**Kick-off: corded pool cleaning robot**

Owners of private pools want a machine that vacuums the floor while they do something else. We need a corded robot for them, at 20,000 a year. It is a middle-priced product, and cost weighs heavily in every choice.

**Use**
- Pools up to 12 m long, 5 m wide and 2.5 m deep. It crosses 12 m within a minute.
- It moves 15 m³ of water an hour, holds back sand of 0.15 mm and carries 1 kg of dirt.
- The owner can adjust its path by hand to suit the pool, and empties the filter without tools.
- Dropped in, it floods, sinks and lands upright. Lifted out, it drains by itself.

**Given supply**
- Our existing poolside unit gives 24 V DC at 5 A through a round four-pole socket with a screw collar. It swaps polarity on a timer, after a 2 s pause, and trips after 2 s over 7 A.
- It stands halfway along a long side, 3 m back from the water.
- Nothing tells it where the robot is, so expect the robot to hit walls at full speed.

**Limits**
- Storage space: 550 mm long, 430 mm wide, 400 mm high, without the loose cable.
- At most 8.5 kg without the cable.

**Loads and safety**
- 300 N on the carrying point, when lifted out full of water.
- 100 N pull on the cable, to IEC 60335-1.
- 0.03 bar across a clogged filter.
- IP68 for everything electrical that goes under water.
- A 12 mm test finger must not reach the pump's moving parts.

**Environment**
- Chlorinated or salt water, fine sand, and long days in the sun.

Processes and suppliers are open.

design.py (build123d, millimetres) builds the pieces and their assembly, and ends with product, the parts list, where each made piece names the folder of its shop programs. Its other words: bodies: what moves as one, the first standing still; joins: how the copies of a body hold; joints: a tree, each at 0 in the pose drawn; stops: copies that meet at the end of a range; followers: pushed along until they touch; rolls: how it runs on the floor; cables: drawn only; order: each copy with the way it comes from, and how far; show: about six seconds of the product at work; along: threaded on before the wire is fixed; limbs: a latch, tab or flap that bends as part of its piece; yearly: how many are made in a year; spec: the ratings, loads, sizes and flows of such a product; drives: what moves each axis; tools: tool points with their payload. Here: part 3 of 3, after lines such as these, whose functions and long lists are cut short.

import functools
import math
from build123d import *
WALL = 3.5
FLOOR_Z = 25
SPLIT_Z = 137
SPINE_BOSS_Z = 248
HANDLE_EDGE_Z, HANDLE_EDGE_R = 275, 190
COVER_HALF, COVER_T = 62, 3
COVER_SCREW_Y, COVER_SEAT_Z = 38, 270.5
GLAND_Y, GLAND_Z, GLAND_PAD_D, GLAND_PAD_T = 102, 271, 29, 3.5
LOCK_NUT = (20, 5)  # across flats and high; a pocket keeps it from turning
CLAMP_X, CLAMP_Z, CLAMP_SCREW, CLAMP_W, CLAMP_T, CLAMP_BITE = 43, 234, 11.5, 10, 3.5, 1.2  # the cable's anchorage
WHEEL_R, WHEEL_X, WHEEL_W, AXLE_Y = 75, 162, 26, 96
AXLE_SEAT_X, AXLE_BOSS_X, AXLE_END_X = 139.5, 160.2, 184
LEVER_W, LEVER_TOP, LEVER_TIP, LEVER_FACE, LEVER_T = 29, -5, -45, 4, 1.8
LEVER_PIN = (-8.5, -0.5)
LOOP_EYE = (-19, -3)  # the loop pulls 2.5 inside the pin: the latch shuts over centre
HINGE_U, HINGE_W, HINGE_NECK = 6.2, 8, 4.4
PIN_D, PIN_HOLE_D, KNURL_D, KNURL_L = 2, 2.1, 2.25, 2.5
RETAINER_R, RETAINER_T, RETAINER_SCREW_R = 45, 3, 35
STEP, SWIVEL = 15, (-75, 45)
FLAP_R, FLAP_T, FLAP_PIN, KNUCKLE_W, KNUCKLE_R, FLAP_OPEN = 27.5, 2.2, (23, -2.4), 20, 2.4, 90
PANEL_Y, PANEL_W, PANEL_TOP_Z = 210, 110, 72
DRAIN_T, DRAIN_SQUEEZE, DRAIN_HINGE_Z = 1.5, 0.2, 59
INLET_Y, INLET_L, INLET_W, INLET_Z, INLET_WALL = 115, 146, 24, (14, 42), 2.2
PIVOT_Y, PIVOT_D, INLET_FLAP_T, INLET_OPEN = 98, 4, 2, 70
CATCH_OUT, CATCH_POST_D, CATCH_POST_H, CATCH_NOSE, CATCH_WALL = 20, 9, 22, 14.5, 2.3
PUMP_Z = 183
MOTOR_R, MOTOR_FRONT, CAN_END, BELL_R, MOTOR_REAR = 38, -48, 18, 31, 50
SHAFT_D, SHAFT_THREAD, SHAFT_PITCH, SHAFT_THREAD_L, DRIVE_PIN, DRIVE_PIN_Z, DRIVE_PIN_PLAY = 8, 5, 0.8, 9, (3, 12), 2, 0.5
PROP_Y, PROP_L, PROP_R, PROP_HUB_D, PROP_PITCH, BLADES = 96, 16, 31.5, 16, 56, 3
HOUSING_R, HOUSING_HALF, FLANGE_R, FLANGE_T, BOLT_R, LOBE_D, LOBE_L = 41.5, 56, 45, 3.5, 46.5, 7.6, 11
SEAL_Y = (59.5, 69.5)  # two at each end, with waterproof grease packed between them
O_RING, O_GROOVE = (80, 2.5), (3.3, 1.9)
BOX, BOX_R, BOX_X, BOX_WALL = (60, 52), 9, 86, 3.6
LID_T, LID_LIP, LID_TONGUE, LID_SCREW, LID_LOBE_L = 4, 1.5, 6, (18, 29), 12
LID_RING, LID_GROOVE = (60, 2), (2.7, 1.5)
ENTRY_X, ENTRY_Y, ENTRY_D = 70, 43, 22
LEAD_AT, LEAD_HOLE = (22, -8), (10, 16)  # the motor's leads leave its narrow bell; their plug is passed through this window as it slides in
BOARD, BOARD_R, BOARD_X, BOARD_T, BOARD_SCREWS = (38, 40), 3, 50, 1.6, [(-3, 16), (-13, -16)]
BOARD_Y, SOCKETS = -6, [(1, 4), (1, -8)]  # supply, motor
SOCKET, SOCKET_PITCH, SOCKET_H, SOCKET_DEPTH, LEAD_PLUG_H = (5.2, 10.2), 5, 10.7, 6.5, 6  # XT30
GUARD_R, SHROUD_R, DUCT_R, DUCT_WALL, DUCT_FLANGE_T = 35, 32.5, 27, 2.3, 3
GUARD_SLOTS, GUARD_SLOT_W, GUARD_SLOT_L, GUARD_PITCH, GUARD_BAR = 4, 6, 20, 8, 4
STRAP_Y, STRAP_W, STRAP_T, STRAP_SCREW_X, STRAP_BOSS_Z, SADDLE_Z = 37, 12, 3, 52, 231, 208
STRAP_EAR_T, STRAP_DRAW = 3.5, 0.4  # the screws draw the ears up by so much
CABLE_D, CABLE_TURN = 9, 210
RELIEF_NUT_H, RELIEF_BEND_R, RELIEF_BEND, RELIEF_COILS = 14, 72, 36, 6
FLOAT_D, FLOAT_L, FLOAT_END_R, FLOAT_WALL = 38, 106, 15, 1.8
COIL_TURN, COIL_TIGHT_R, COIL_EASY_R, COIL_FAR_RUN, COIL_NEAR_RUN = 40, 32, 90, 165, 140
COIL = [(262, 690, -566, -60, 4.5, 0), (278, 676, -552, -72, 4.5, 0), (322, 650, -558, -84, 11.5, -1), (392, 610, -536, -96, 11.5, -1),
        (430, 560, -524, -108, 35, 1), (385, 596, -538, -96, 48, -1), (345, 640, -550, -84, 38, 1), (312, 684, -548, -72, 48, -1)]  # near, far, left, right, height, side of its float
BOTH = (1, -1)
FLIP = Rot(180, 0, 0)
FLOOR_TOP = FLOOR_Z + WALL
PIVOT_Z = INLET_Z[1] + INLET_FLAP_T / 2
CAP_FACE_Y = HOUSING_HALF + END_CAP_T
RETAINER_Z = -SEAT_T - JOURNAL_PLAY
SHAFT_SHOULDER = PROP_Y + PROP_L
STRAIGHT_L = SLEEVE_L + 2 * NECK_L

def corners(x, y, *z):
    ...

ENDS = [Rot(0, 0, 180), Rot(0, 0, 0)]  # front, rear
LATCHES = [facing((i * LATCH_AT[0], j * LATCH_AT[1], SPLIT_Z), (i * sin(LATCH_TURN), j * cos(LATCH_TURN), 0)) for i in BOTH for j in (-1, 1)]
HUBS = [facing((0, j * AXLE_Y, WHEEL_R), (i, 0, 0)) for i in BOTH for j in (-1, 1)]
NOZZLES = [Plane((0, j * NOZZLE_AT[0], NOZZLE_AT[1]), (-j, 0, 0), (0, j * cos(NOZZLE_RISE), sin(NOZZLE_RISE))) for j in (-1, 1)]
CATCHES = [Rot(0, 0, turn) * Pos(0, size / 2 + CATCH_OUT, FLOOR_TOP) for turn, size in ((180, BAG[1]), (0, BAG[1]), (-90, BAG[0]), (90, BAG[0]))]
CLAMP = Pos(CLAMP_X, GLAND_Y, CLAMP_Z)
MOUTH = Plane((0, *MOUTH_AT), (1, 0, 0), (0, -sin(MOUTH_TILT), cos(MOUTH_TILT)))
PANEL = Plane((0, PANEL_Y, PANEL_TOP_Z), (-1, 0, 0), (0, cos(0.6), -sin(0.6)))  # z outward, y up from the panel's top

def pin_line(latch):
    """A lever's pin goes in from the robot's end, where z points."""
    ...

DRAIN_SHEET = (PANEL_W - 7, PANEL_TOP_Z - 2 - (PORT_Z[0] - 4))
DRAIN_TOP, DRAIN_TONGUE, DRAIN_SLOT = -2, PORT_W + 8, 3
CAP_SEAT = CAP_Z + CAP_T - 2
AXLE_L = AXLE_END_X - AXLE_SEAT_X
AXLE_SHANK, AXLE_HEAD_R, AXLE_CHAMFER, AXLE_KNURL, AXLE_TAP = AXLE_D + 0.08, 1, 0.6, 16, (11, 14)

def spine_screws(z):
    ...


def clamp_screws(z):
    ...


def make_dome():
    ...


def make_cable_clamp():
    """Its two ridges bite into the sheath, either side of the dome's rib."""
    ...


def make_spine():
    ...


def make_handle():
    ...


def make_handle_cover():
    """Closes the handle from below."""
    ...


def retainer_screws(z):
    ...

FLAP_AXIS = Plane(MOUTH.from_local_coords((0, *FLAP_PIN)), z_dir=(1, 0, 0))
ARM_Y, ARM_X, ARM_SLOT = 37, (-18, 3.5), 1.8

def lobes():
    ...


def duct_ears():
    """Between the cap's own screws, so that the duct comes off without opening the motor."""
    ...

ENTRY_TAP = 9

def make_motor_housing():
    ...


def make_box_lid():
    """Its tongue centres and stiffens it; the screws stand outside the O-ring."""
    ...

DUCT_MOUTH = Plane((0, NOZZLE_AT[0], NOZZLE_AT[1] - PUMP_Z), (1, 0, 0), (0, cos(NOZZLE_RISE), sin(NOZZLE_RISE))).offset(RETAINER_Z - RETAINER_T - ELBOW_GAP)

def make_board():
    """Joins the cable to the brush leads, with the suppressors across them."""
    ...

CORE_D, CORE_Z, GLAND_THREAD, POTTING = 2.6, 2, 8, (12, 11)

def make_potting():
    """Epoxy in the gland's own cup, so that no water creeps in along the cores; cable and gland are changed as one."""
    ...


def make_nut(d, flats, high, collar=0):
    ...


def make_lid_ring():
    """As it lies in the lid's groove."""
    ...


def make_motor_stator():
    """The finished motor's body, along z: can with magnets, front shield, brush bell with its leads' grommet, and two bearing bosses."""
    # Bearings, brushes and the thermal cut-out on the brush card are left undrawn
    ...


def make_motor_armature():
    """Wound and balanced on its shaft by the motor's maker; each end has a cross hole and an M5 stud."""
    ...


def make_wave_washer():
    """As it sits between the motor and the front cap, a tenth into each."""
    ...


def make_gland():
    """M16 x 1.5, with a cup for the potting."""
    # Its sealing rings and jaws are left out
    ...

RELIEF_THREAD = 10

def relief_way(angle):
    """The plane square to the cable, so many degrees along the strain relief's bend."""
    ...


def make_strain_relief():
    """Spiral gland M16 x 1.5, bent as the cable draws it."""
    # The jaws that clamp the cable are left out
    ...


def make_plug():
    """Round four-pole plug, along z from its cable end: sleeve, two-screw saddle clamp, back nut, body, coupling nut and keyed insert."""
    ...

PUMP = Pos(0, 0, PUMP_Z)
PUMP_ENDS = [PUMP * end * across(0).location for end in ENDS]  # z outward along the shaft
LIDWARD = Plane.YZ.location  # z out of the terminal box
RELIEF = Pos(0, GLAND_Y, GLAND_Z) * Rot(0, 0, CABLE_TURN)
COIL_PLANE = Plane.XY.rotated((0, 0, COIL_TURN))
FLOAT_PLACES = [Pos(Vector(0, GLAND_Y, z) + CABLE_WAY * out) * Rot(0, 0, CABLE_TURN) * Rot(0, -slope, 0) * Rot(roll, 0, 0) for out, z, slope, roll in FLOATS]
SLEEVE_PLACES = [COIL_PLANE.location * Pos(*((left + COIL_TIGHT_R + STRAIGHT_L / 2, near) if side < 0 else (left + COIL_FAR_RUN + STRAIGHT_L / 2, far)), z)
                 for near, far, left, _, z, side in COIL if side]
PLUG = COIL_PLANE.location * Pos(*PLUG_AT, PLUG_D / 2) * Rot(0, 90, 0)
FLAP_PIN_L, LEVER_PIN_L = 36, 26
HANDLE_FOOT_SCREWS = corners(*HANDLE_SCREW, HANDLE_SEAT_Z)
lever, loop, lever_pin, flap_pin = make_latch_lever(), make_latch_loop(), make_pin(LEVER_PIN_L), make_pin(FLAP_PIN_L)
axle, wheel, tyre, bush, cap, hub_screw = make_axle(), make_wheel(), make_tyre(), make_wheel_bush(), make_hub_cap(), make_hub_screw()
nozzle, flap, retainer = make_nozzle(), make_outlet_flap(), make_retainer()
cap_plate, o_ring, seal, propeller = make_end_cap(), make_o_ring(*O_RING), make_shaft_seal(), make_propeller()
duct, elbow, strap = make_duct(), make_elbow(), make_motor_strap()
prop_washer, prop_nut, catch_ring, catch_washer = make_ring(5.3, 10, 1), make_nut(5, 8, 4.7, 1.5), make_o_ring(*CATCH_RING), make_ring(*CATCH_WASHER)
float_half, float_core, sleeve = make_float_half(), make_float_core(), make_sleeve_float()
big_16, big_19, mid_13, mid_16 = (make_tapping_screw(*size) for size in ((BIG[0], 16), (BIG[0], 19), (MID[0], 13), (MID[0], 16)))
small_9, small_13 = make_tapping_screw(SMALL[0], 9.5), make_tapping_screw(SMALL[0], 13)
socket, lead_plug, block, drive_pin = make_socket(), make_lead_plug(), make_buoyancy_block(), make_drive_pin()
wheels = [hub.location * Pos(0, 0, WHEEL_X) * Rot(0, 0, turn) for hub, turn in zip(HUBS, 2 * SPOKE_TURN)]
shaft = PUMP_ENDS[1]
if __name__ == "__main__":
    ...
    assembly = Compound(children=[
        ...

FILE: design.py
        *[hub.location * Pos(0, 0, AXLE_SEAT_X) * axle for hub in HUBS],  # Axle
        *[place * wheel for place in wheels],  # Wheel
        *[place * tyre for place in wheels],  # Tyre
        *[place * bush for place in wheels],  # Wheel bush
        *[hub.location * Pos(0, 0, AXLE_END_X) * cap for hub in HUBS],  # Hub cap
        *[hub.location * Pos(0, 0, AXLE_END_X + CAP_SEAT) * hub_screw for hub in HUBS],  # Hub screw
        make_dome(),  # Dome-1
        *[end * block for end in ENDS],  # Buoyancy block
        make_spine(),  # Spine-1
        *[Pos(*at) * FLIP * mid_13 for at in spine_screws(SPINE_BOSS_Z - WALL)],  # Spine screw
        make_handle(),  # Handle-1
        make_handle_cover(),  # Handle cover-1
        *[Pos(0, j * COVER_SCREW_Y, COVER_SEAT_Z) * FLIP * small_9 for j in BOTH],  # Cover screw
        *[Pos(*at) * FLIP * big_19 for at in HANDLE_FOOT_SCREWS],  # Handle screw
        RELIEF * make_strain_relief(),  # Strain relief-1
        RELIEF * Pos(0, 0, -GLAND_PAD_T - LOCK_NUT[1]) * make_nut(16, *LOCK_NUT),  # Relief nut-1
        CLAMP * make_cable_clamp(),  # Cable clamp-1
        *[CLAMP * Pos(*at) * FLIP * mid_16 for at in clamp_screws(-CLAMP_T)],  # Clamp screw
        *[seat.location * nozzle for seat in NOZZLES],  # Nozzle
        *[seat.location * MOUTH.location * flap for seat in NOZZLES],  # Outlet flap
        *[seat.location * FLAP_AXIS.location * Pos(0, 0, -FLAP_PIN_L / 2) * flap_pin for seat in NOZZLES],  # Flap pin
        *[seat.location * retainer for seat in NOZZLES],  # Retainer
        *[seat.location * at * FLIP * small_9 for seat in NOZZLES for at in retainer_screws(RETAINER_Z - RETAINER_T)],  # Retainer screw
        PUMP * make_motor_housing(),  # Motor housing-1
        shaft * make_motor_stator(),  # Motor stator-1
        shaft * make_motor_armature(),  # Motor armature-1
        shaft * Pos(0, 0, -MOTOR_REAR) * make_wave_washer(),  # Wave washer-1
        *[end * Pos(0, 0, HOUSING_HALF) * cap_plate for end in PUMP_ENDS],  # End cap
        *[end * Pos(0, 0, HOUSING_HALF + O_GROOVE[1] / 2) * o_ring for end in PUMP_ENDS],  # Cap O-ring
        *[end * Pos(0, 0, y) * seal for end in PUMP_ENDS for y in SEAL_Y],  # Shaft seal
        *[end * lobe * Pos(0, 0, CAP_FACE_Y) * mid_13 for end in PUMP_ENDS for lobe in lobes()],  # Cap screw
        *[end * ear * Pos(0, 0, CAP_FACE_Y + DUCT_FLANGE_T) * mid_13 for end in PUMP_ENDS for ear in duct_ears()],  # Duct screw
        *[end * Pos(-DRIVE_PIN[1] / 2, 0, PROP_Y + DRIVE_PIN_Z) * Rot(0, 90, 0) * drive_pin for end in PUMP_ENDS],  # Drive pin
        *[shaft * turn * Pos(0, 0, PROP_Y) * propeller for turn in (Rot(0, 180, 0), Rot(0, 0, 0))],  # Propeller
        *[end * Pos(0, 0, SHAFT_SHOULDER) * prop_washer for end in PUMP_ENDS],  # Propeller washer
        *[end * Pos(0, 0, SHAFT_SHOULDER + 1) * prop_nut for end in PUMP_ENDS],  # Propeller nut
        *[PUMP * end * duct for end in ENDS],  # Duct
        *[PUMP * end * DUCT_MOUTH.location * elbow for end in ENDS],  # Elbow
        PUMP * Pos(BOARD_X, BOARD_Y) * LIDWARD * make_board(),  # Board-1
        *[PUMP * Pos(BOARD_X + BOARD_T, *at) * LIDWARD * small_9 for at in BOARD_SCREWS],  # Board screw
        *[PUMP * Pos(BOARD_X + BOARD_T, *at) * LIDWARD * socket for at in SOCKETS],  # Socket
        *[PUMP * Pos(BOARD_X + BOARD_T, *at) * LIDWARD * lead_plug for at in SOCKETS],  # Lead plug

        PUMP * Pos(BOX_X, 0) * LIDWARD * make_box_lid(),  # Box lid-1
        PUMP * Pos(BOX_X + LID_GROOVE[1] / 2, 0) * LIDWARD * make_lid_ring(),  # Lid O-ring-1
        *[PUMP * Pos(BOX_X + LID_T, *at) * LIDWARD * small_13 for at in corners(*LID_SCREW)],  # Lid screw
        shaft * Pos(ENTRY_X, 0, ENTRY_Y) * make_gland(),  # Box gland-1
        shaft * Pos(ENTRY_X, 0, ENTRY_Y - GLAND_THREAD) * make_potting(),  # Potting-1
        *[PUMP * Pos(0, j * STRAP_Y) * strap for j in BOTH],  # Motor strap
        *[Pos(*at) * FLIP * big_19 for at in corners(STRAP_SCREW_X, STRAP_Y, STRAP_BOSS_Z - STRAP_DRAW - STRAP_EAR_T)],  # Strap screw
        *[place * turn * float_half for place in FLOAT_PLACES for turn in (Rot(0, 0, 0), FLIP)],  # Float half
        *[place * float_core for place in FLOAT_PLACES],  # Float core
        *[place * sleeve for place in SLEEVE_PLACES],  # Sleeve float
        PLUG * make_plug(),  # Plug-1
    ])

WHITE, TURQUOISE, PALE_BLUE = "#f1f0e8 plastic", "#3fb9c2 plastic", "#86c3d2 plastic"


def made(name, material, finish, **more):
    return {name: {"folder": name.lower().replace(" ", "_"), "material": material, "finish": finish, **more}}


def bought(name, what, finish="stainless steel", **more):
    return {name: {"bought": what, "finish": finish, **more}}


def copies(name, count):
    return [f"{name}-{k + 1}" for k in range(count)]


def thread(male, d, pitch, start, end):
    return {"male": male, "d": d, "pitch": pitch, "from": start, "to": end}


MOTOR = "permanent-magnet DC motor, 76 frame, 24 V 120 W 3000 rpm, double 8 mm stainless shaft hardened to 50 HRC and ground, self-resetting thermal cut-out 120 C, flying leads"
PIECES = [
    made("Tub", "ASA", WHITE),
    made("Drain flap", "silicone", "#cfe6e4 rubber"),
    made("Bumper", "ASA", TURQUOISE),
    made("Inlet flap", "ABS", "grey plastic"),
    made("Trim weight", "stainless steel 316", "stainless steel"),
    made("Filter catch", "acetal (POM)", TURQUOISE),
    made("Filter stand", "PP-GF30", "grey plastic"),
    made("Filter bag", "fabric", "white fabric"),
    made("Bag roof", "fabric", "white fabric"),
    made("Latch lever", "acetal (POM)", WHITE),
    made("Latch loop", "stainless spring steel 301", "stainless steel", flexible=True),
    made("Axle", "stainless steel 316", "stainless steel", threads=[thread(False, 4, 0.7, [0, 0, AXLE_L], [0, 0, AXLE_L - AXLE_TAP[0]])]),
    made("Wheel", "ASA", WHITE),
    made("Tyre", "TPE", "#2b2c30 rubber"),
    made("Wheel bush", "acetal (POM)", "grey plastic"),
    made("Hub cap", "ASA", TURQUOISE),
    made("Dome", "ASA", TURQUOISE),
    made("Buoyancy block", "foam", "white foam"),
    made("Spine", "ASA", WHITE),
    made("Handle", "ASA", WHITE),
    made("Handle cover", "ASA", WHITE),
    made("Cable clamp", "PP-GF30", "grey plastic"),
    made("Nozzle", "ASA", WHITE),
    made("Outlet flap", "ASA", WHITE),
    made("Retainer", "acetal (POM)", "grey plastic"),
    made("Motor housing", "PBT-GF30", "#c9ccb8 plastic", threads=[thread(False, 16, 1.5, [ENTRY_X, ENTRY_Y, 0], [ENTRY_X, ENTRY_Y - ENTRY_TAP, 0])]),
    made("End cap", "PBT-GF30", "#c9ccb8 plastic"),
    made("Box lid", "PBT-GF30", "#c9ccb8 plastic"),
    made("Propeller", "PP-GF30", "#d8b84a plastic"),
    made("Duct", "ABS", "dark grey plastic"),
    made("Elbow", "ABS", "dark grey plastic"),
    made("Motor strap", "PP-GF30", "grey plastic"),
    made("Board", "FR4", "green"),
    made("Float half", "PP", PALE_BLUE),
    made("Float core", "foam", "white foam"),
    made("Sleeve float", "foam", "#7fc4ee foam"),
    bought("Motor stator", MOTOR, "zinc steel", material="steel", grams=940),
    bought("Motor armature", MOTOR, "steel", material="steel", grams=1080,
           threads=[thread(True, SHAFT_THREAD, SHAFT_PITCH, [0, 0, j * (SHAFT_SHOULDER + SHAFT_THREAD_L)], [0, 0, j * SHAFT_SHOULDER]) for j in BOTH]),
    bought("Wave washer", "wave spring washer 30.5 x 38 x 0.4, 3 waves, free height 3.3, 62 N at 2", material="stainless spring steel 301", grams=1.3, flexible=True),
    bought("Drive pin", "ISO2338 3x12", material="stainless steel 316"),
    bought("Cap O-ring", "ORING 80x2.5", "black rubber", material="rubber NBR"),
    bought("Lid O-ring", f"O-ring {LID_RING[0]} x {LID_RING[1]}, NBR", "black rubber", material="rubber NBR", grams=0.8),
    bought("Shaft seal", "twin-lip shaft seal 8 x 19 x 7, NBR, stainless spring", "black rubber", material="rubber NBR", grams=3),
    bought("Socket", "XT30UPB-M board connector, 15 A, 30 A peak", "yellow plastic", material="PA6", grams=1),
    bought("Lead plug", "XT30U-F lead connector, 15 A, 30 A peak", "yellow plastic", material="PA6", grams=1),
    bought("Box gland", "potting cable gland M16 x 1.5 with sealing washer, IP68", "black plastic", material="PA6", grams=7, threads=[thread(True, 16, 1.5, [0, 0, 0], [0, 0, -GLAND_THREAD])]),
    bought("Potting", "epoxy potting resin", "black plastic", material="resin", grams=1.5),
    bought("Strain relief", "spiral cable gland M16 x 1.5", "black plastic", material="PA6", grams=11, threads=[thread(True, 16, 1.5, [0, 0, 0], [0, 0, -RELIEF_THREAD])]),
    bought("Relief nut", "gland lock nut M16 x 1.5", "black plastic", material="PA6", grams=1.5, threads=[thread(False, 16, 1.5, [0, 0, 0], [0, 0, LOCK_NUT[1]])]),
    bought("Plug", "round four-pole cable plug with screw collar and saddle clamp, 13 A a contact", "black plastic", material="PA6", grams=40),
    bought("Cord ring", "soft EPDM sponge piping 8 mm with sewing flange, joined to a ring", "black foam", material="foam", grams=20),
    bought("Bag binding", "polyester binding tape 20 mm", "white fabric", material="fabric", grams=4),
    *[bought(name, f"knurled hinge pin {PIN_D} x {length}", material="stainless steel 316") for name, length in (("Lever pin", LEVER_PIN_L), ("Flap pin", FLAP_PIN_L))],
    bought("Hub screw", "ISO7045 M4x12", material="stainless steel 316"),
    bought("Catch ring", "ORING 9x2", "black rubber", material="rubber EPDM"),
    bought("Catch washer", "large washer 5.3 x 15 x 1.2", material="stainless steel 316"),
    bought("Propeller washer", "ISO7089 M5", material="stainless steel 316"),
    bought("Propeller nut", "ISO7040 M5", material="stainless steel 316"),
    *[bought(f"{name} screw", f"TAPPING {size}", material="stainless steel 316") for name, size in (
        ("Bumper", "3.5x13"), ("Weight", "4.2x16"), ("Catch", "4.2x16"), ("Spine", "3.5x13"), ("Cover", "2.9x9.5"), ("Handle", "4.2x19"),
        ("Retainer", "2.9x9.5"), ("Cap", "3.5x13"), ("Duct", "3.5x13"), ("Clamp", "3.5x16"), ("Board", "2.9x9.5"), ("Lid", "2.9x13"), ("Strap", "4.2x19"))],
]

END_NAMES, CORNER_NAMES = ("front", "rear"), ("left front", "left rear", "right front", "right rear")
LEVER_OPEN = round(math.degrees(math.atan2(LEVER_FACE - LEVER_T - LEVER_PIN[1], LEVER_TOP - LEVER_PIN[0])
                                + math.acos(HINGE_NECK / 2 / math.hypot(LEVER_FACE - LEVER_T - LEVER_PIN[1], LEVER_TOP - LEVER_PIN[0]))))  # its top edge meets the eyes


def point(place, *at):
    return list((place * Pos(*at)).position)


def way(place, *direction):
    return list((place * Pos(*direction)).position - place.position)


def hinge(name, on, place, at, axis, **more):
    return {"name": name, "type": "hinge", "on": on, "moves": name, "at": point(place, *at), "axis": way(place, *axis), **more}


def stop(joint, at, *between):
    return {"joint": joint, "at": at, "between": list(between)}


def put(what, direction, travel=40, **more):
    return {"put": what if isinstance(what, list) else [what], "from": list(direction), "travel": travel, **more}


def passes(body, place, at, direction):
    return [body, point(place, *at), way(place, *direction)]


ROTOR = ["Motor armature-1", *[c for name in ("Drive pin", "Propeller", "Propeller washer", "Propeller nut") for c in copies(name, 2)]]
TOP = [c for name, count in (
    ("Dome", 1), ("Spine", 1), ("Spine screw", 4), ("Handle", 1), ("Handle cover", 1), ("Cover screw", 2), ("Handle screw", 4), ("Strain relief", 1), ("Relief nut", 1),
    ("Motor housing", 1), ("Motor stator", 1), ("Wave washer", 1), ("Cable clamp", 1), ("Clamp screw", 2), ("End cap", 2), ("Cap O-ring", 2), ("Shaft seal", 4),
    ("Cap screw", 8), ("Duct screw", 4), ("Duct", 2), ("Elbow", 2), ("Board", 1), ("Board screw", 2), ("Box lid", 1), ("Lid O-ring", 1), ("Lid screw", 4), ("Box gland", 1), ("Potting", 1),
    ("Motor strap", 2), ("Strap screw", 4), ("Socket", 2), ("Lead plug", 2), ("Buoyancy block", 2), ("Float half", 4), ("Float core", 2),
) for c in copies(name, count)]
BODIES = {"chassis": ["Tub-1"], "top": TOP, "pump": ROTOR}
JOINTS = [
    {"name": "top", "type": "slide", "on": "chassis", "moves": "top", "at": [0, 0, SPLIT_Z], "axis": [0, 0, 1], "range": [0, 120], "comes_out": True, "holds_by": "hand",
     "after": {f"{corner} lever": 90 for corner in CORNER_NAMES}},
    hinge("pump", "top", PUMP, (0, 0, 0), (0, 1, 0)),
]
STOPS, LIMBS, FOLLOWERS = [stop("top", 0, "Dome-1", "Tub-1")], [], []
JOINS = [
    ["Potting-1", "Box gland-1", "glue"],
    ["Cord ring-1", "Filter bag-1", "sew"], ["Bag binding-1", "Filter bag-1", "sew"], ["Bag binding-1", "Bag roof-1", "sew"],
]
UPWARD, DOWNWARD = (0, 0, 1), (0, 0, -1)
BUMPER_STEPS, INLET_STEPS, WHEEL_STEPS, NOZZLE_STEPS, CAP_STEPS, PROP_STEPS, LATCH_STEPS, CABLE_STEPS = [], [], [], [], [], [], [], []

for n, (corner, hub, latch) in enumerate(zip(CORNER_NAMES, HUBS, LATCHES), 1):
    out, lever_name, loop_name = hub.z_dir, f"{corner} lever", f"{corner} loop"
    BODIES |= {f"{corner} wheel": [f"Wheel-{n}", f"Tyre-{n}", f"Wheel bush-{n}"], lever_name: [f"Latch lever-{n}", f"Lever pin-{n}"], loop_name: [f"Latch loop-{n}"]}
    JOINTS += [
        hinge(f"{corner} wheel", "chassis", hub.location, (0, 0, WHEEL_X), (0, 0, 1)),
        hinge(lever_name, "chassis", latch.location, (0, *LEVER_PIN), (-1, 0, 0), range=[0, LEVER_OPEN], holds_by=[f"Latch loop-{n}", "Dome-1"]),
        hinge(loop_name, lever_name, latch.location, (0, *LOOP_EYE), (1, 0, 0), range=[0, 170]),
    ]
    # No spring turns the loop: a finger lays it over its lug, or folds it away
    FOLLOWERS += [{"joint": loop_name, "between": [f"Latch loop-{n}", "Dome-1", "Tub-1"], "toward": -1}]
    STOPS += [stop(lever_name, at, f"Latch lever-{n}", "Tub-1") for at in (0, LEVER_OPEN)]
    JOINS += [[f"Axle-{n}", "Tub-1", "press"], [f"Wheel bush-{n}", f"Wheel-{n}", "snap"], [f"Tyre-{n}", f"Wheel-{n}", "snap"], [f"Lever pin-{n}", f"Latch lever-{n}", "press"]]
    WHEEL_STEPS += [
        put(f"Axle-{n}", -out, 55),
        {"group": f"wheel {n}", "steps": [{"put": [f"Wheel-{n}"]}, put(f"Tyre-{n}", -out), put(f"Wheel bush-{n}", -out)]},
        put(f"@wheel {n}", out), put(f"Hub cap-{n}", out, 15), put(f"Hub screw-{n}", out, 20),
    ]
    LATCH_STEPS += [{"group": f"latch {n}", "steps": [{"put": [f"Latch lever-{n}"]}, put(f"Latch loop-{n}", -latch.z_dir, 20)]},
                    put(f"@latch {n}", latch.z_dir, 20), put(f"Lever pin-{n}", pin_line(latch).z_dir)]

for n, (side, post) in enumerate(zip((*END_NAMES, "left", "right"), CATCHES), 1):
    BODIES[f"{side} catch"] = [f"Filter catch-{n}"]
    JOINTS += [hinge(f"{side} catch", "chassis", post, (0, 0, CATCH_POST_H), (0, 0, 1), holds_by=[f"Catch ring-{n}", f"Filter catch-{n}"])]

for n, (side, end, seat) in enumerate(zip(END_NAMES, ENDS, NOZZLES), 1):
    out, pair, three = Vector(way(end, 0, 1, 0)), (2 * n - 1, 2 * n), range(3 * n - 2, 3 * n + 1)
    nozzle_name, flap_name, inlet_name = f"{side} nozzle", f"{side} flap", f"{side} inlet"
    BODIES |= {nozzle_name: [f"Nozzle-{n}", f"Retainer-{n}", f"Flap pin-{n}", *[f"Retainer screw-{k}" for k in three]], flap_name: [f"Outlet flap-{n}"],
               inlet_name: [f"Inlet flap-{n}"]}
    JOINTS += [
        hinge(nozzle_name, "top", seat.location, (0, 0, 0), (0, 0, 1), range=list(SWIVEL), holds_by=[f"Retainer-{n}", "Spine-1"]),
        hinge(flap_name, nozzle_name, seat.location * MOUTH.location, (0, *FLAP_PIN), (-1, 0, 0), range=[0, FLAP_OPEN], holds_by="load"),
        hinge(inlet_name, "chassis", end, (0, PIVOT_Y, PIVOT_Z), (1, 0, 0), range=[0, INLET_OPEN], holds_by="load"),
    ]
    STOPS += [*[stop(nozzle_name, at, f"Nozzle-{n}", "Spine-1") for at in SWIVEL], *[stop(flap_name, at, f"Outlet flap-{n}", f"Nozzle-{n}") for at in (0, FLAP_OPEN)],
              stop(inlet_name, 0, f"Inlet flap-{n}", "Tub-1"), stop(inlet_name, INLET_OPEN, f"Inlet flap-{n}", f"Trim weight-{n}")]
    LIMBS += [
        {"name": f"{side} detent", "of": f"Retainer-{n}", "box": [[ARM_X[0] + 0.5, ARM_Y - ARM_SLOT / 2, RETAINER_Z - RETAINER_T - 1], [ARM_X[1] + ARM_SLOT / 2, RETAINER_R + 1, 0]],
         "at": point(seat.location, ARM_X[0] + 0.5, ARM_Y + 2, RETAINER_Z - RETAINER_T / 2), "axis": way(seat.location, 0, 1, 0), "range": [0, 3]},
        {"name": f"{side} drain", "of": f"Drain flap-{n}", "box": [[-DRAIN_TONGUE / 2 - 1, -DRAIN_SHEET[1] - 3, -1], [DRAIN_TONGUE / 2 + 1, DRAIN_HINGE_Z - PANEL_TOP_Z, DRAIN_T + 1]],
         "at": point(end * PANEL.location, 0, DRAIN_HINGE_Z - PANEL_TOP_Z, DRAIN_T / 2), "axis": way(end * PANEL.location, -1, 0, 0), "range": [0, 24]},
    ]
    FOLLOWERS += [{"joint": f"{side} detent", "between": [f"Retainer-{n}", "Spine-1"], "toward": -1}]
    JOINS += [[f"Flap pin-{n}", f"Nozzle-{n}", "press"], *[[f"Shaft seal-{k}", f"End cap-{n}", "press"] for k in pair], [f"Drive pin-{n}", "Motor armature-1", "press"],
              [f"Float half-{pair[0]}", f"Float half-{pair[1]}", "snap"], [f"Socket-{n}", "Board-1", "solder"], [f"Buoyancy block-{n}", "Dome-1", "glue"],
              [f"Elbow-{n}", f"Duct-{n}", "weld"], [f"Motor strap-{n}", "Motor housing-1", "clamp"], [f"Lead plug-{n}", f"Socket-{n}", "press"]]
    BUMPER_STEPS += [put(f"Drain flap-{n}", out, 30), put(f"Bumper-{n}", out, 50), put([f"Bumper screw-{k}" for k in pair], -out, 20)]
    INLET_STEPS += [put(f"Inlet flap-{n}", UPWARD, 130), put(f"Trim weight-{n}", UPWARD, 130)]
    NOZZLE_STEPS += [
        {"group": f"nozzle {n}", "steps": [{"put": [f"Nozzle-{n}"]}, put(f"Outlet flap-{n}", seat.z_dir, 20), put(f"Flap pin-{n}", seat.x_dir, 55)]},
        put(f"@nozzle {n}", seat.z_dir), put(f"Retainer-{n}", -seat.z_dir, 25), put([f"Retainer screw-{k}" for k in three], -seat.z_dir, 15),
    ]
    CAP_STEPS += [
        {"group": f"cap {n}", "steps": [{"put": [f"End cap-{n}"]}, *[put(f"Shaft seal-{k}", out, 25) for k in pair], put(f"Cap O-ring-{n}", -out, 15)]},
        put(f"@cap {n}", out, 85), put([f"Cap screw-{k}" for k in range(4 * n - 3, 4 * n + 1)], out, 20),
    ]
    PROP_STEPS += [put(f"Drive pin-{n}", (-1, 0, 0), 20), put(f"Propeller-{n}", out), put(f"Propeller washer-{n}", out, 15), put(f"Propeller nut-{n}", out, 15),
                   {"group": f"duct {n}", "steps": [{"put": [f"Duct-{n}"]}, put(f"Elbow-{n}", seat.z_dir, 20)]}, put(f"@duct {n}", out, 70), put([f"Duct screw-{k}" for k in pair], out, 20)]
    shut = way(FLOAT_PLACES[n - 1], 0, 0, 1)
    CABLE_STEPS += [put(f"Float core-{n}", way(FLOAT_PLACES[n - 1], 1, 0, 0), FLOAT_L), put(f"Float half-{pair[0]}", shut), put(f"Float half-{pair[1]}", -Vector(shut))]

CABLE_STEPS += [put(name, COIL_PLANE.x_dir, STRAIGHT_L) for name in copies("Sleeve float", len(SLEEVE_PLACES))]

AFT, FORE, SIDEWAYS, INBOARD = (0, 1, 0), (0, -1, 0), (1, 0, 0), (-1, 0, 0)
ORDER = [
    {"put": ["Tub-1"]}, *BUMPER_STEPS, *INLET_STEPS, put(copies("Weight screw", 4), UPWARD, 25), *WHEEL_STEPS,
    {"group": "bag", "steps": [{"put": ["Filter bag-1"]}, put("Bag roof-1", UPWARD), put("Bag binding-1", UPWARD), put("Cord ring-1", DOWNWARD)]},
    {"group": "filter", "steps": [{"put": ["Filter stand-1"]}, put("@bag", DOWNWARD, 100)]},
    put("@filter", UPWARD, 140), *[put(copies(name, len(CATCHES)), UPWARD, 130) for name in ("Catch ring", "Filter catch", "Catch washer", "Catch screw")],
    {"group": "pump", "steps": [
        {"put": ["Motor housing-1"]}, put(["Motor stator-1", "Motor armature-1"], FORE, 190), put("Wave washer-1", FORE, 80), *CAP_STEPS,
        {"group": "board", "steps": [{"put": ["Board-1"]}, put(copies("Socket", 2), SIDEWAYS, 15)]},
        put("@board", SIDEWAYS, 45), put(copies("Board screw", 2), SIDEWAYS, 45),
        {"group": "entry", "steps": [{"put": ["Box gland-1"]}, {"put": ["Potting-1"], "in_place": "poured"}]}, put("@entry", AFT, 20), put(copies("Lead plug", 2), SIDEWAYS, 35),
        {"group": "lid", "steps": [{"put": ["Box lid-1"]}, put("Lid O-ring-1", INBOARD, 15)]}, put("@lid", SIDEWAYS, 15), put(copies("Lid screw", 4), SIDEWAYS, 20), *PROP_STEPS]},
    {"group": "top", "steps": [
        {"put": ["Dome-1"]}, put("Spine-1", UPWARD, 110), put(copies("Spine screw", 4), DOWNWARD, 20),
        {"group": "handle", "steps": [{"put": ["Handle-1"]}, put("Handle cover-1", DOWNWARD, 25), put(copies("Cover screw", 2), DOWNWARD, 15)]},
        put("@handle", UPWARD), put(copies("Handle screw", 4), DOWNWARD, 25), put("Strain relief-1", UPWARD, 25), put("Relief nut-1", DOWNWARD, 20), *NOZZLE_STEPS,
        put("@pump", DOWNWARD, 130), put(copies("Motor strap", 2), DOWNWARD, 110), put(copies("Strap screw", 4), DOWNWARD, 25),
        put("Cable clamp-1", DOWNWARD, 110), put(copies("Clamp screw", 2), DOWNWARD, 25), put(copies("Buoyancy block", 2), DOWNWARD, 110)]},
    put("@top", UPWARD, 60), *LATCH_STEPS, *CABLE_STEPS, put("Plug-1", UPWARD),
]


def coil_way():
    """The turns on the floor, straight through each sleeve."""
    floor, stops = COIL_PLANE.location, []  # with them, 11 m of the cable's 13 are drawn
    for near, far, left, right, z, side in COIL:
        bend = COIL_TIGHT_R if side < 0 else COIL_EASY_R
        stops += [((x, near, z), (-1, 0, 0)) for x in (right - COIL_NEAR_RUN, left + bend + STRAIGHT_L, left + bend)] + [((left, near + bend, z), (0, 1, 0))]
        stops += [((left + COIL_FAR_RUN + x, far, z), (1, 0, 0)) for x in (0, STRAIGHT_L)] + [((right, (near + far) / 2, z), (0, -1, 0))]
    return [passes("chassis", floor, *at) for at in stops[:-1]]


HERE = Pos(0, 0, 0)
LEAD = [
    passes("top", PUMP, (ENTRY_X, ENTRY_Y - GLAND_THREAD + POTTING[1], 0), AFT), passes("top", PUMP, (ENTRY_X, GLAND_Y - 24, 0), AFT),
    passes("top", HERE, (ENTRY_X + 4, GLAND_Y + 3, (PUMP_Z + CLAMP_Z) / 2), UPWARD),
    *[passes("top", CLAMP, (x, 0, 0), INBOARD) for x in (CLAMP_W / 2, 3 * CABLE_D - CLAMP_X)],
    passes("top", RELIEF, (0, 0, -RELIEF_THREAD), UPWARD), passes("top", RELIEF, (0, 0, RELIEF_NUT_H), UPWARD),
    *[passes("top", RELIEF * relief_way(RELIEF_BEND).location, (0, 0, z), UPWARD) for z in (0, 9)],
    *[passes("top", place, (i * FLOAT_L / 2, 0, 0), SIDEWAYS) for place in FLOAT_PLACES for i in (-1, 1)],
    passes("chassis", HERE, (-250, -25, 130), (0, 0.3, -1)), passes("chassis", HERE, (-240, 60, 30), (0, 1, -0.5)), passes("chassis", HERE, (-245, 150, 4.5), (-0.3, 1, 0)),
    passes("chassis", HERE, (-290, 165, 4.5), (-0.7, -0.7, 0)),
    *coil_way(), passes("chassis", PLUG, (0, 0, 0), UPWARD),
]

# Supply: one rail, 24 V DC, 5 A, from the poolside unit, which holds the mains fuse, the timer, the reversing relay and the stop key, and cuts
# the rail to stop. It waits 2 s before each reversal, and trips after 2 s over 7 A. Motor and cable pass 19 A at most, at a start or a stall.
# Plug (two of its four 13 A contacts to each core) -> floating cable, 2 x 1.5 mm2 -> strain relief -> cable clamp -> potted gland ->
# J1 of the board (XT30, 30 A peak) -> chokes (11 A, 22 A peak) -> J2 (XT30) -> motor leads -> the motor's own self-resetting cut-out,
# which opens at 120 C or within 10 s of a stall -> brushes. The robot has no brake, encoder or sensor.
CABLES = [{"d": CABLE_D, "finish": "#1f5fb5 plastic", "through": LEAD}]
PLUG_TOP_X = BOARD_X + BOARD_T + SOCKET_H + LEAD_PLUG_H
for j, core_finish, lead_finish in ((1, "brown plastic", "red plastic"), (-1, "blue plastic", "black plastic")):
    (supply_y, supply_z), (motor_y, motor_z) = ((y, z + j * SOCKET_PITCH / 2) for y, z in SOCKETS)
    core = [((ENTRY_X, ENTRY_Y - GLAND_THREAD + POTTING[1], j * CORE_Z), FORE), ((ENTRY_X, BOX[0] / 2 - BOX_WALL, j * CORE_Z), FORE),
            ((PLUG_TOP_X + 8.5, supply_y + 8.5, supply_z), FORE), ((PLUG_TOP_X, supply_y, supply_z), INBOARD)]
    loop = (LEAD_AT[0] - motor_y) / 2
    lead = [((PLUG_TOP_X, motor_y, motor_z), SIDEWAYS), ((PLUG_TOP_X + loop, motor_y + loop, motor_z), AFT), ((PLUG_TOP_X, LEAD_AT[0], motor_z), INBOARD), ((BELL_R, LEAD_AT[0], motor_z), INBOARD)]
    CABLES += [{"d": CORE_D, "finish": finish, "through": [passes("top", PUMP, *at) for at in wire]} for finish, wire in ((core_finish, core), (lead_finish, lead))]

product = {
    "name": "Corded pool cleaning robot",
    "yearly": 20000,
    "pieces": {name: entry for piece in PIECES for name, entry in piece.items()},
    "bodies": BODIES,
    "joins": JOINS,
    "joints": JOINTS,
    "stops": STOPS,
    "limbs": LIMBS,
    "followers": FOLLOWERS,
    "drives": [{"joint": "pump", "by": ["Motor stator-1", "Motor armature-1"], "rated": 0.3, "peak": 0.9, "speed": 2800 * 6}],  # the cable drops 1.5 V
    "tools": [{"on": "Tub-1", "at": [0, 0, FLOOR_TOP], "payload_kg": 1}],  # the dirt under the bag
    "rolls": {"along": [0, 1, 0], "wheels": [[f"{corner} wheel", f"Tyre-{k + 1}"] for k, corner in enumerate(CORNER_NAMES)]},
    "cables": CABLES,
    "order": ORDER,
    "show": [
        {"move": {"rear nozzle": 30, "front nozzle": -45}, "seconds": 0.8},
        {"move": {"pump": 720, "rear flap": FLAP_OPEN, "front inlet": 60, "rear inlet": 60}, "seconds": 0.5},
        {"move": {"pump": 3600, "roll": -450}, "seconds": 1.7, "steady": True},
        {"move": {"rear flap": 0, "front inlet": 0, "rear inlet": 0}, "seconds": 0.5},
        {"move": {"pump": 2880, "front flap": FLAP_OPEN, "front inlet": 60, "rear inlet": 60}, "seconds": 0.5},
        {"move": {"pump": 0, "roll": 0}, "seconds": 1.7, "steady": True},
        {"move": {"front flap": 0, "front inlet": 0, "rear inlet": 0, "front nozzle": 0, "rear nozzle": 0}, "seconds": 0.6},
    ],
    "spec": {
        "grams": 7500,
        "volts": 24, "watts": 120, "ip": 68,
        "loads": [
            {"on": "Handle-1", "newtons": 300, "way": list(UPWARD), "at": [0, 0, HANDLE_EDGE_Z - COVER_T]},  # lifted out full of water
            {"on": "Cable clamp-1", "newtons": 100, "way": list(INBOARD), "at": point(CLAMP, 0, 0, -CABLE_D / 2)},  # the cord pull of IEC 60335-1
            {"in": "Filter stand-1", "bar": 0.03},  # across a clogged bag: 210 N between the stand's catches and the floor
        ],
        # 15 m3/h. The bore is that of the guard's slots, though the bag's mesh is finer
        "flows": [{"of": "water", "in": point(end, 0, INLET_Y, FLOOR_Z), "out": point(seat.location * MOUTH.location, 0, 0, -4), "bore": GUARD_SLOT_W - 0.5,
                   "open": {f"{side} inlet": INLET_OPEN, f"{side} flap": FLAP_OPEN}} for side, end, seat in zip(END_NAMES, ENDS, NOZZLES)],
    },
}
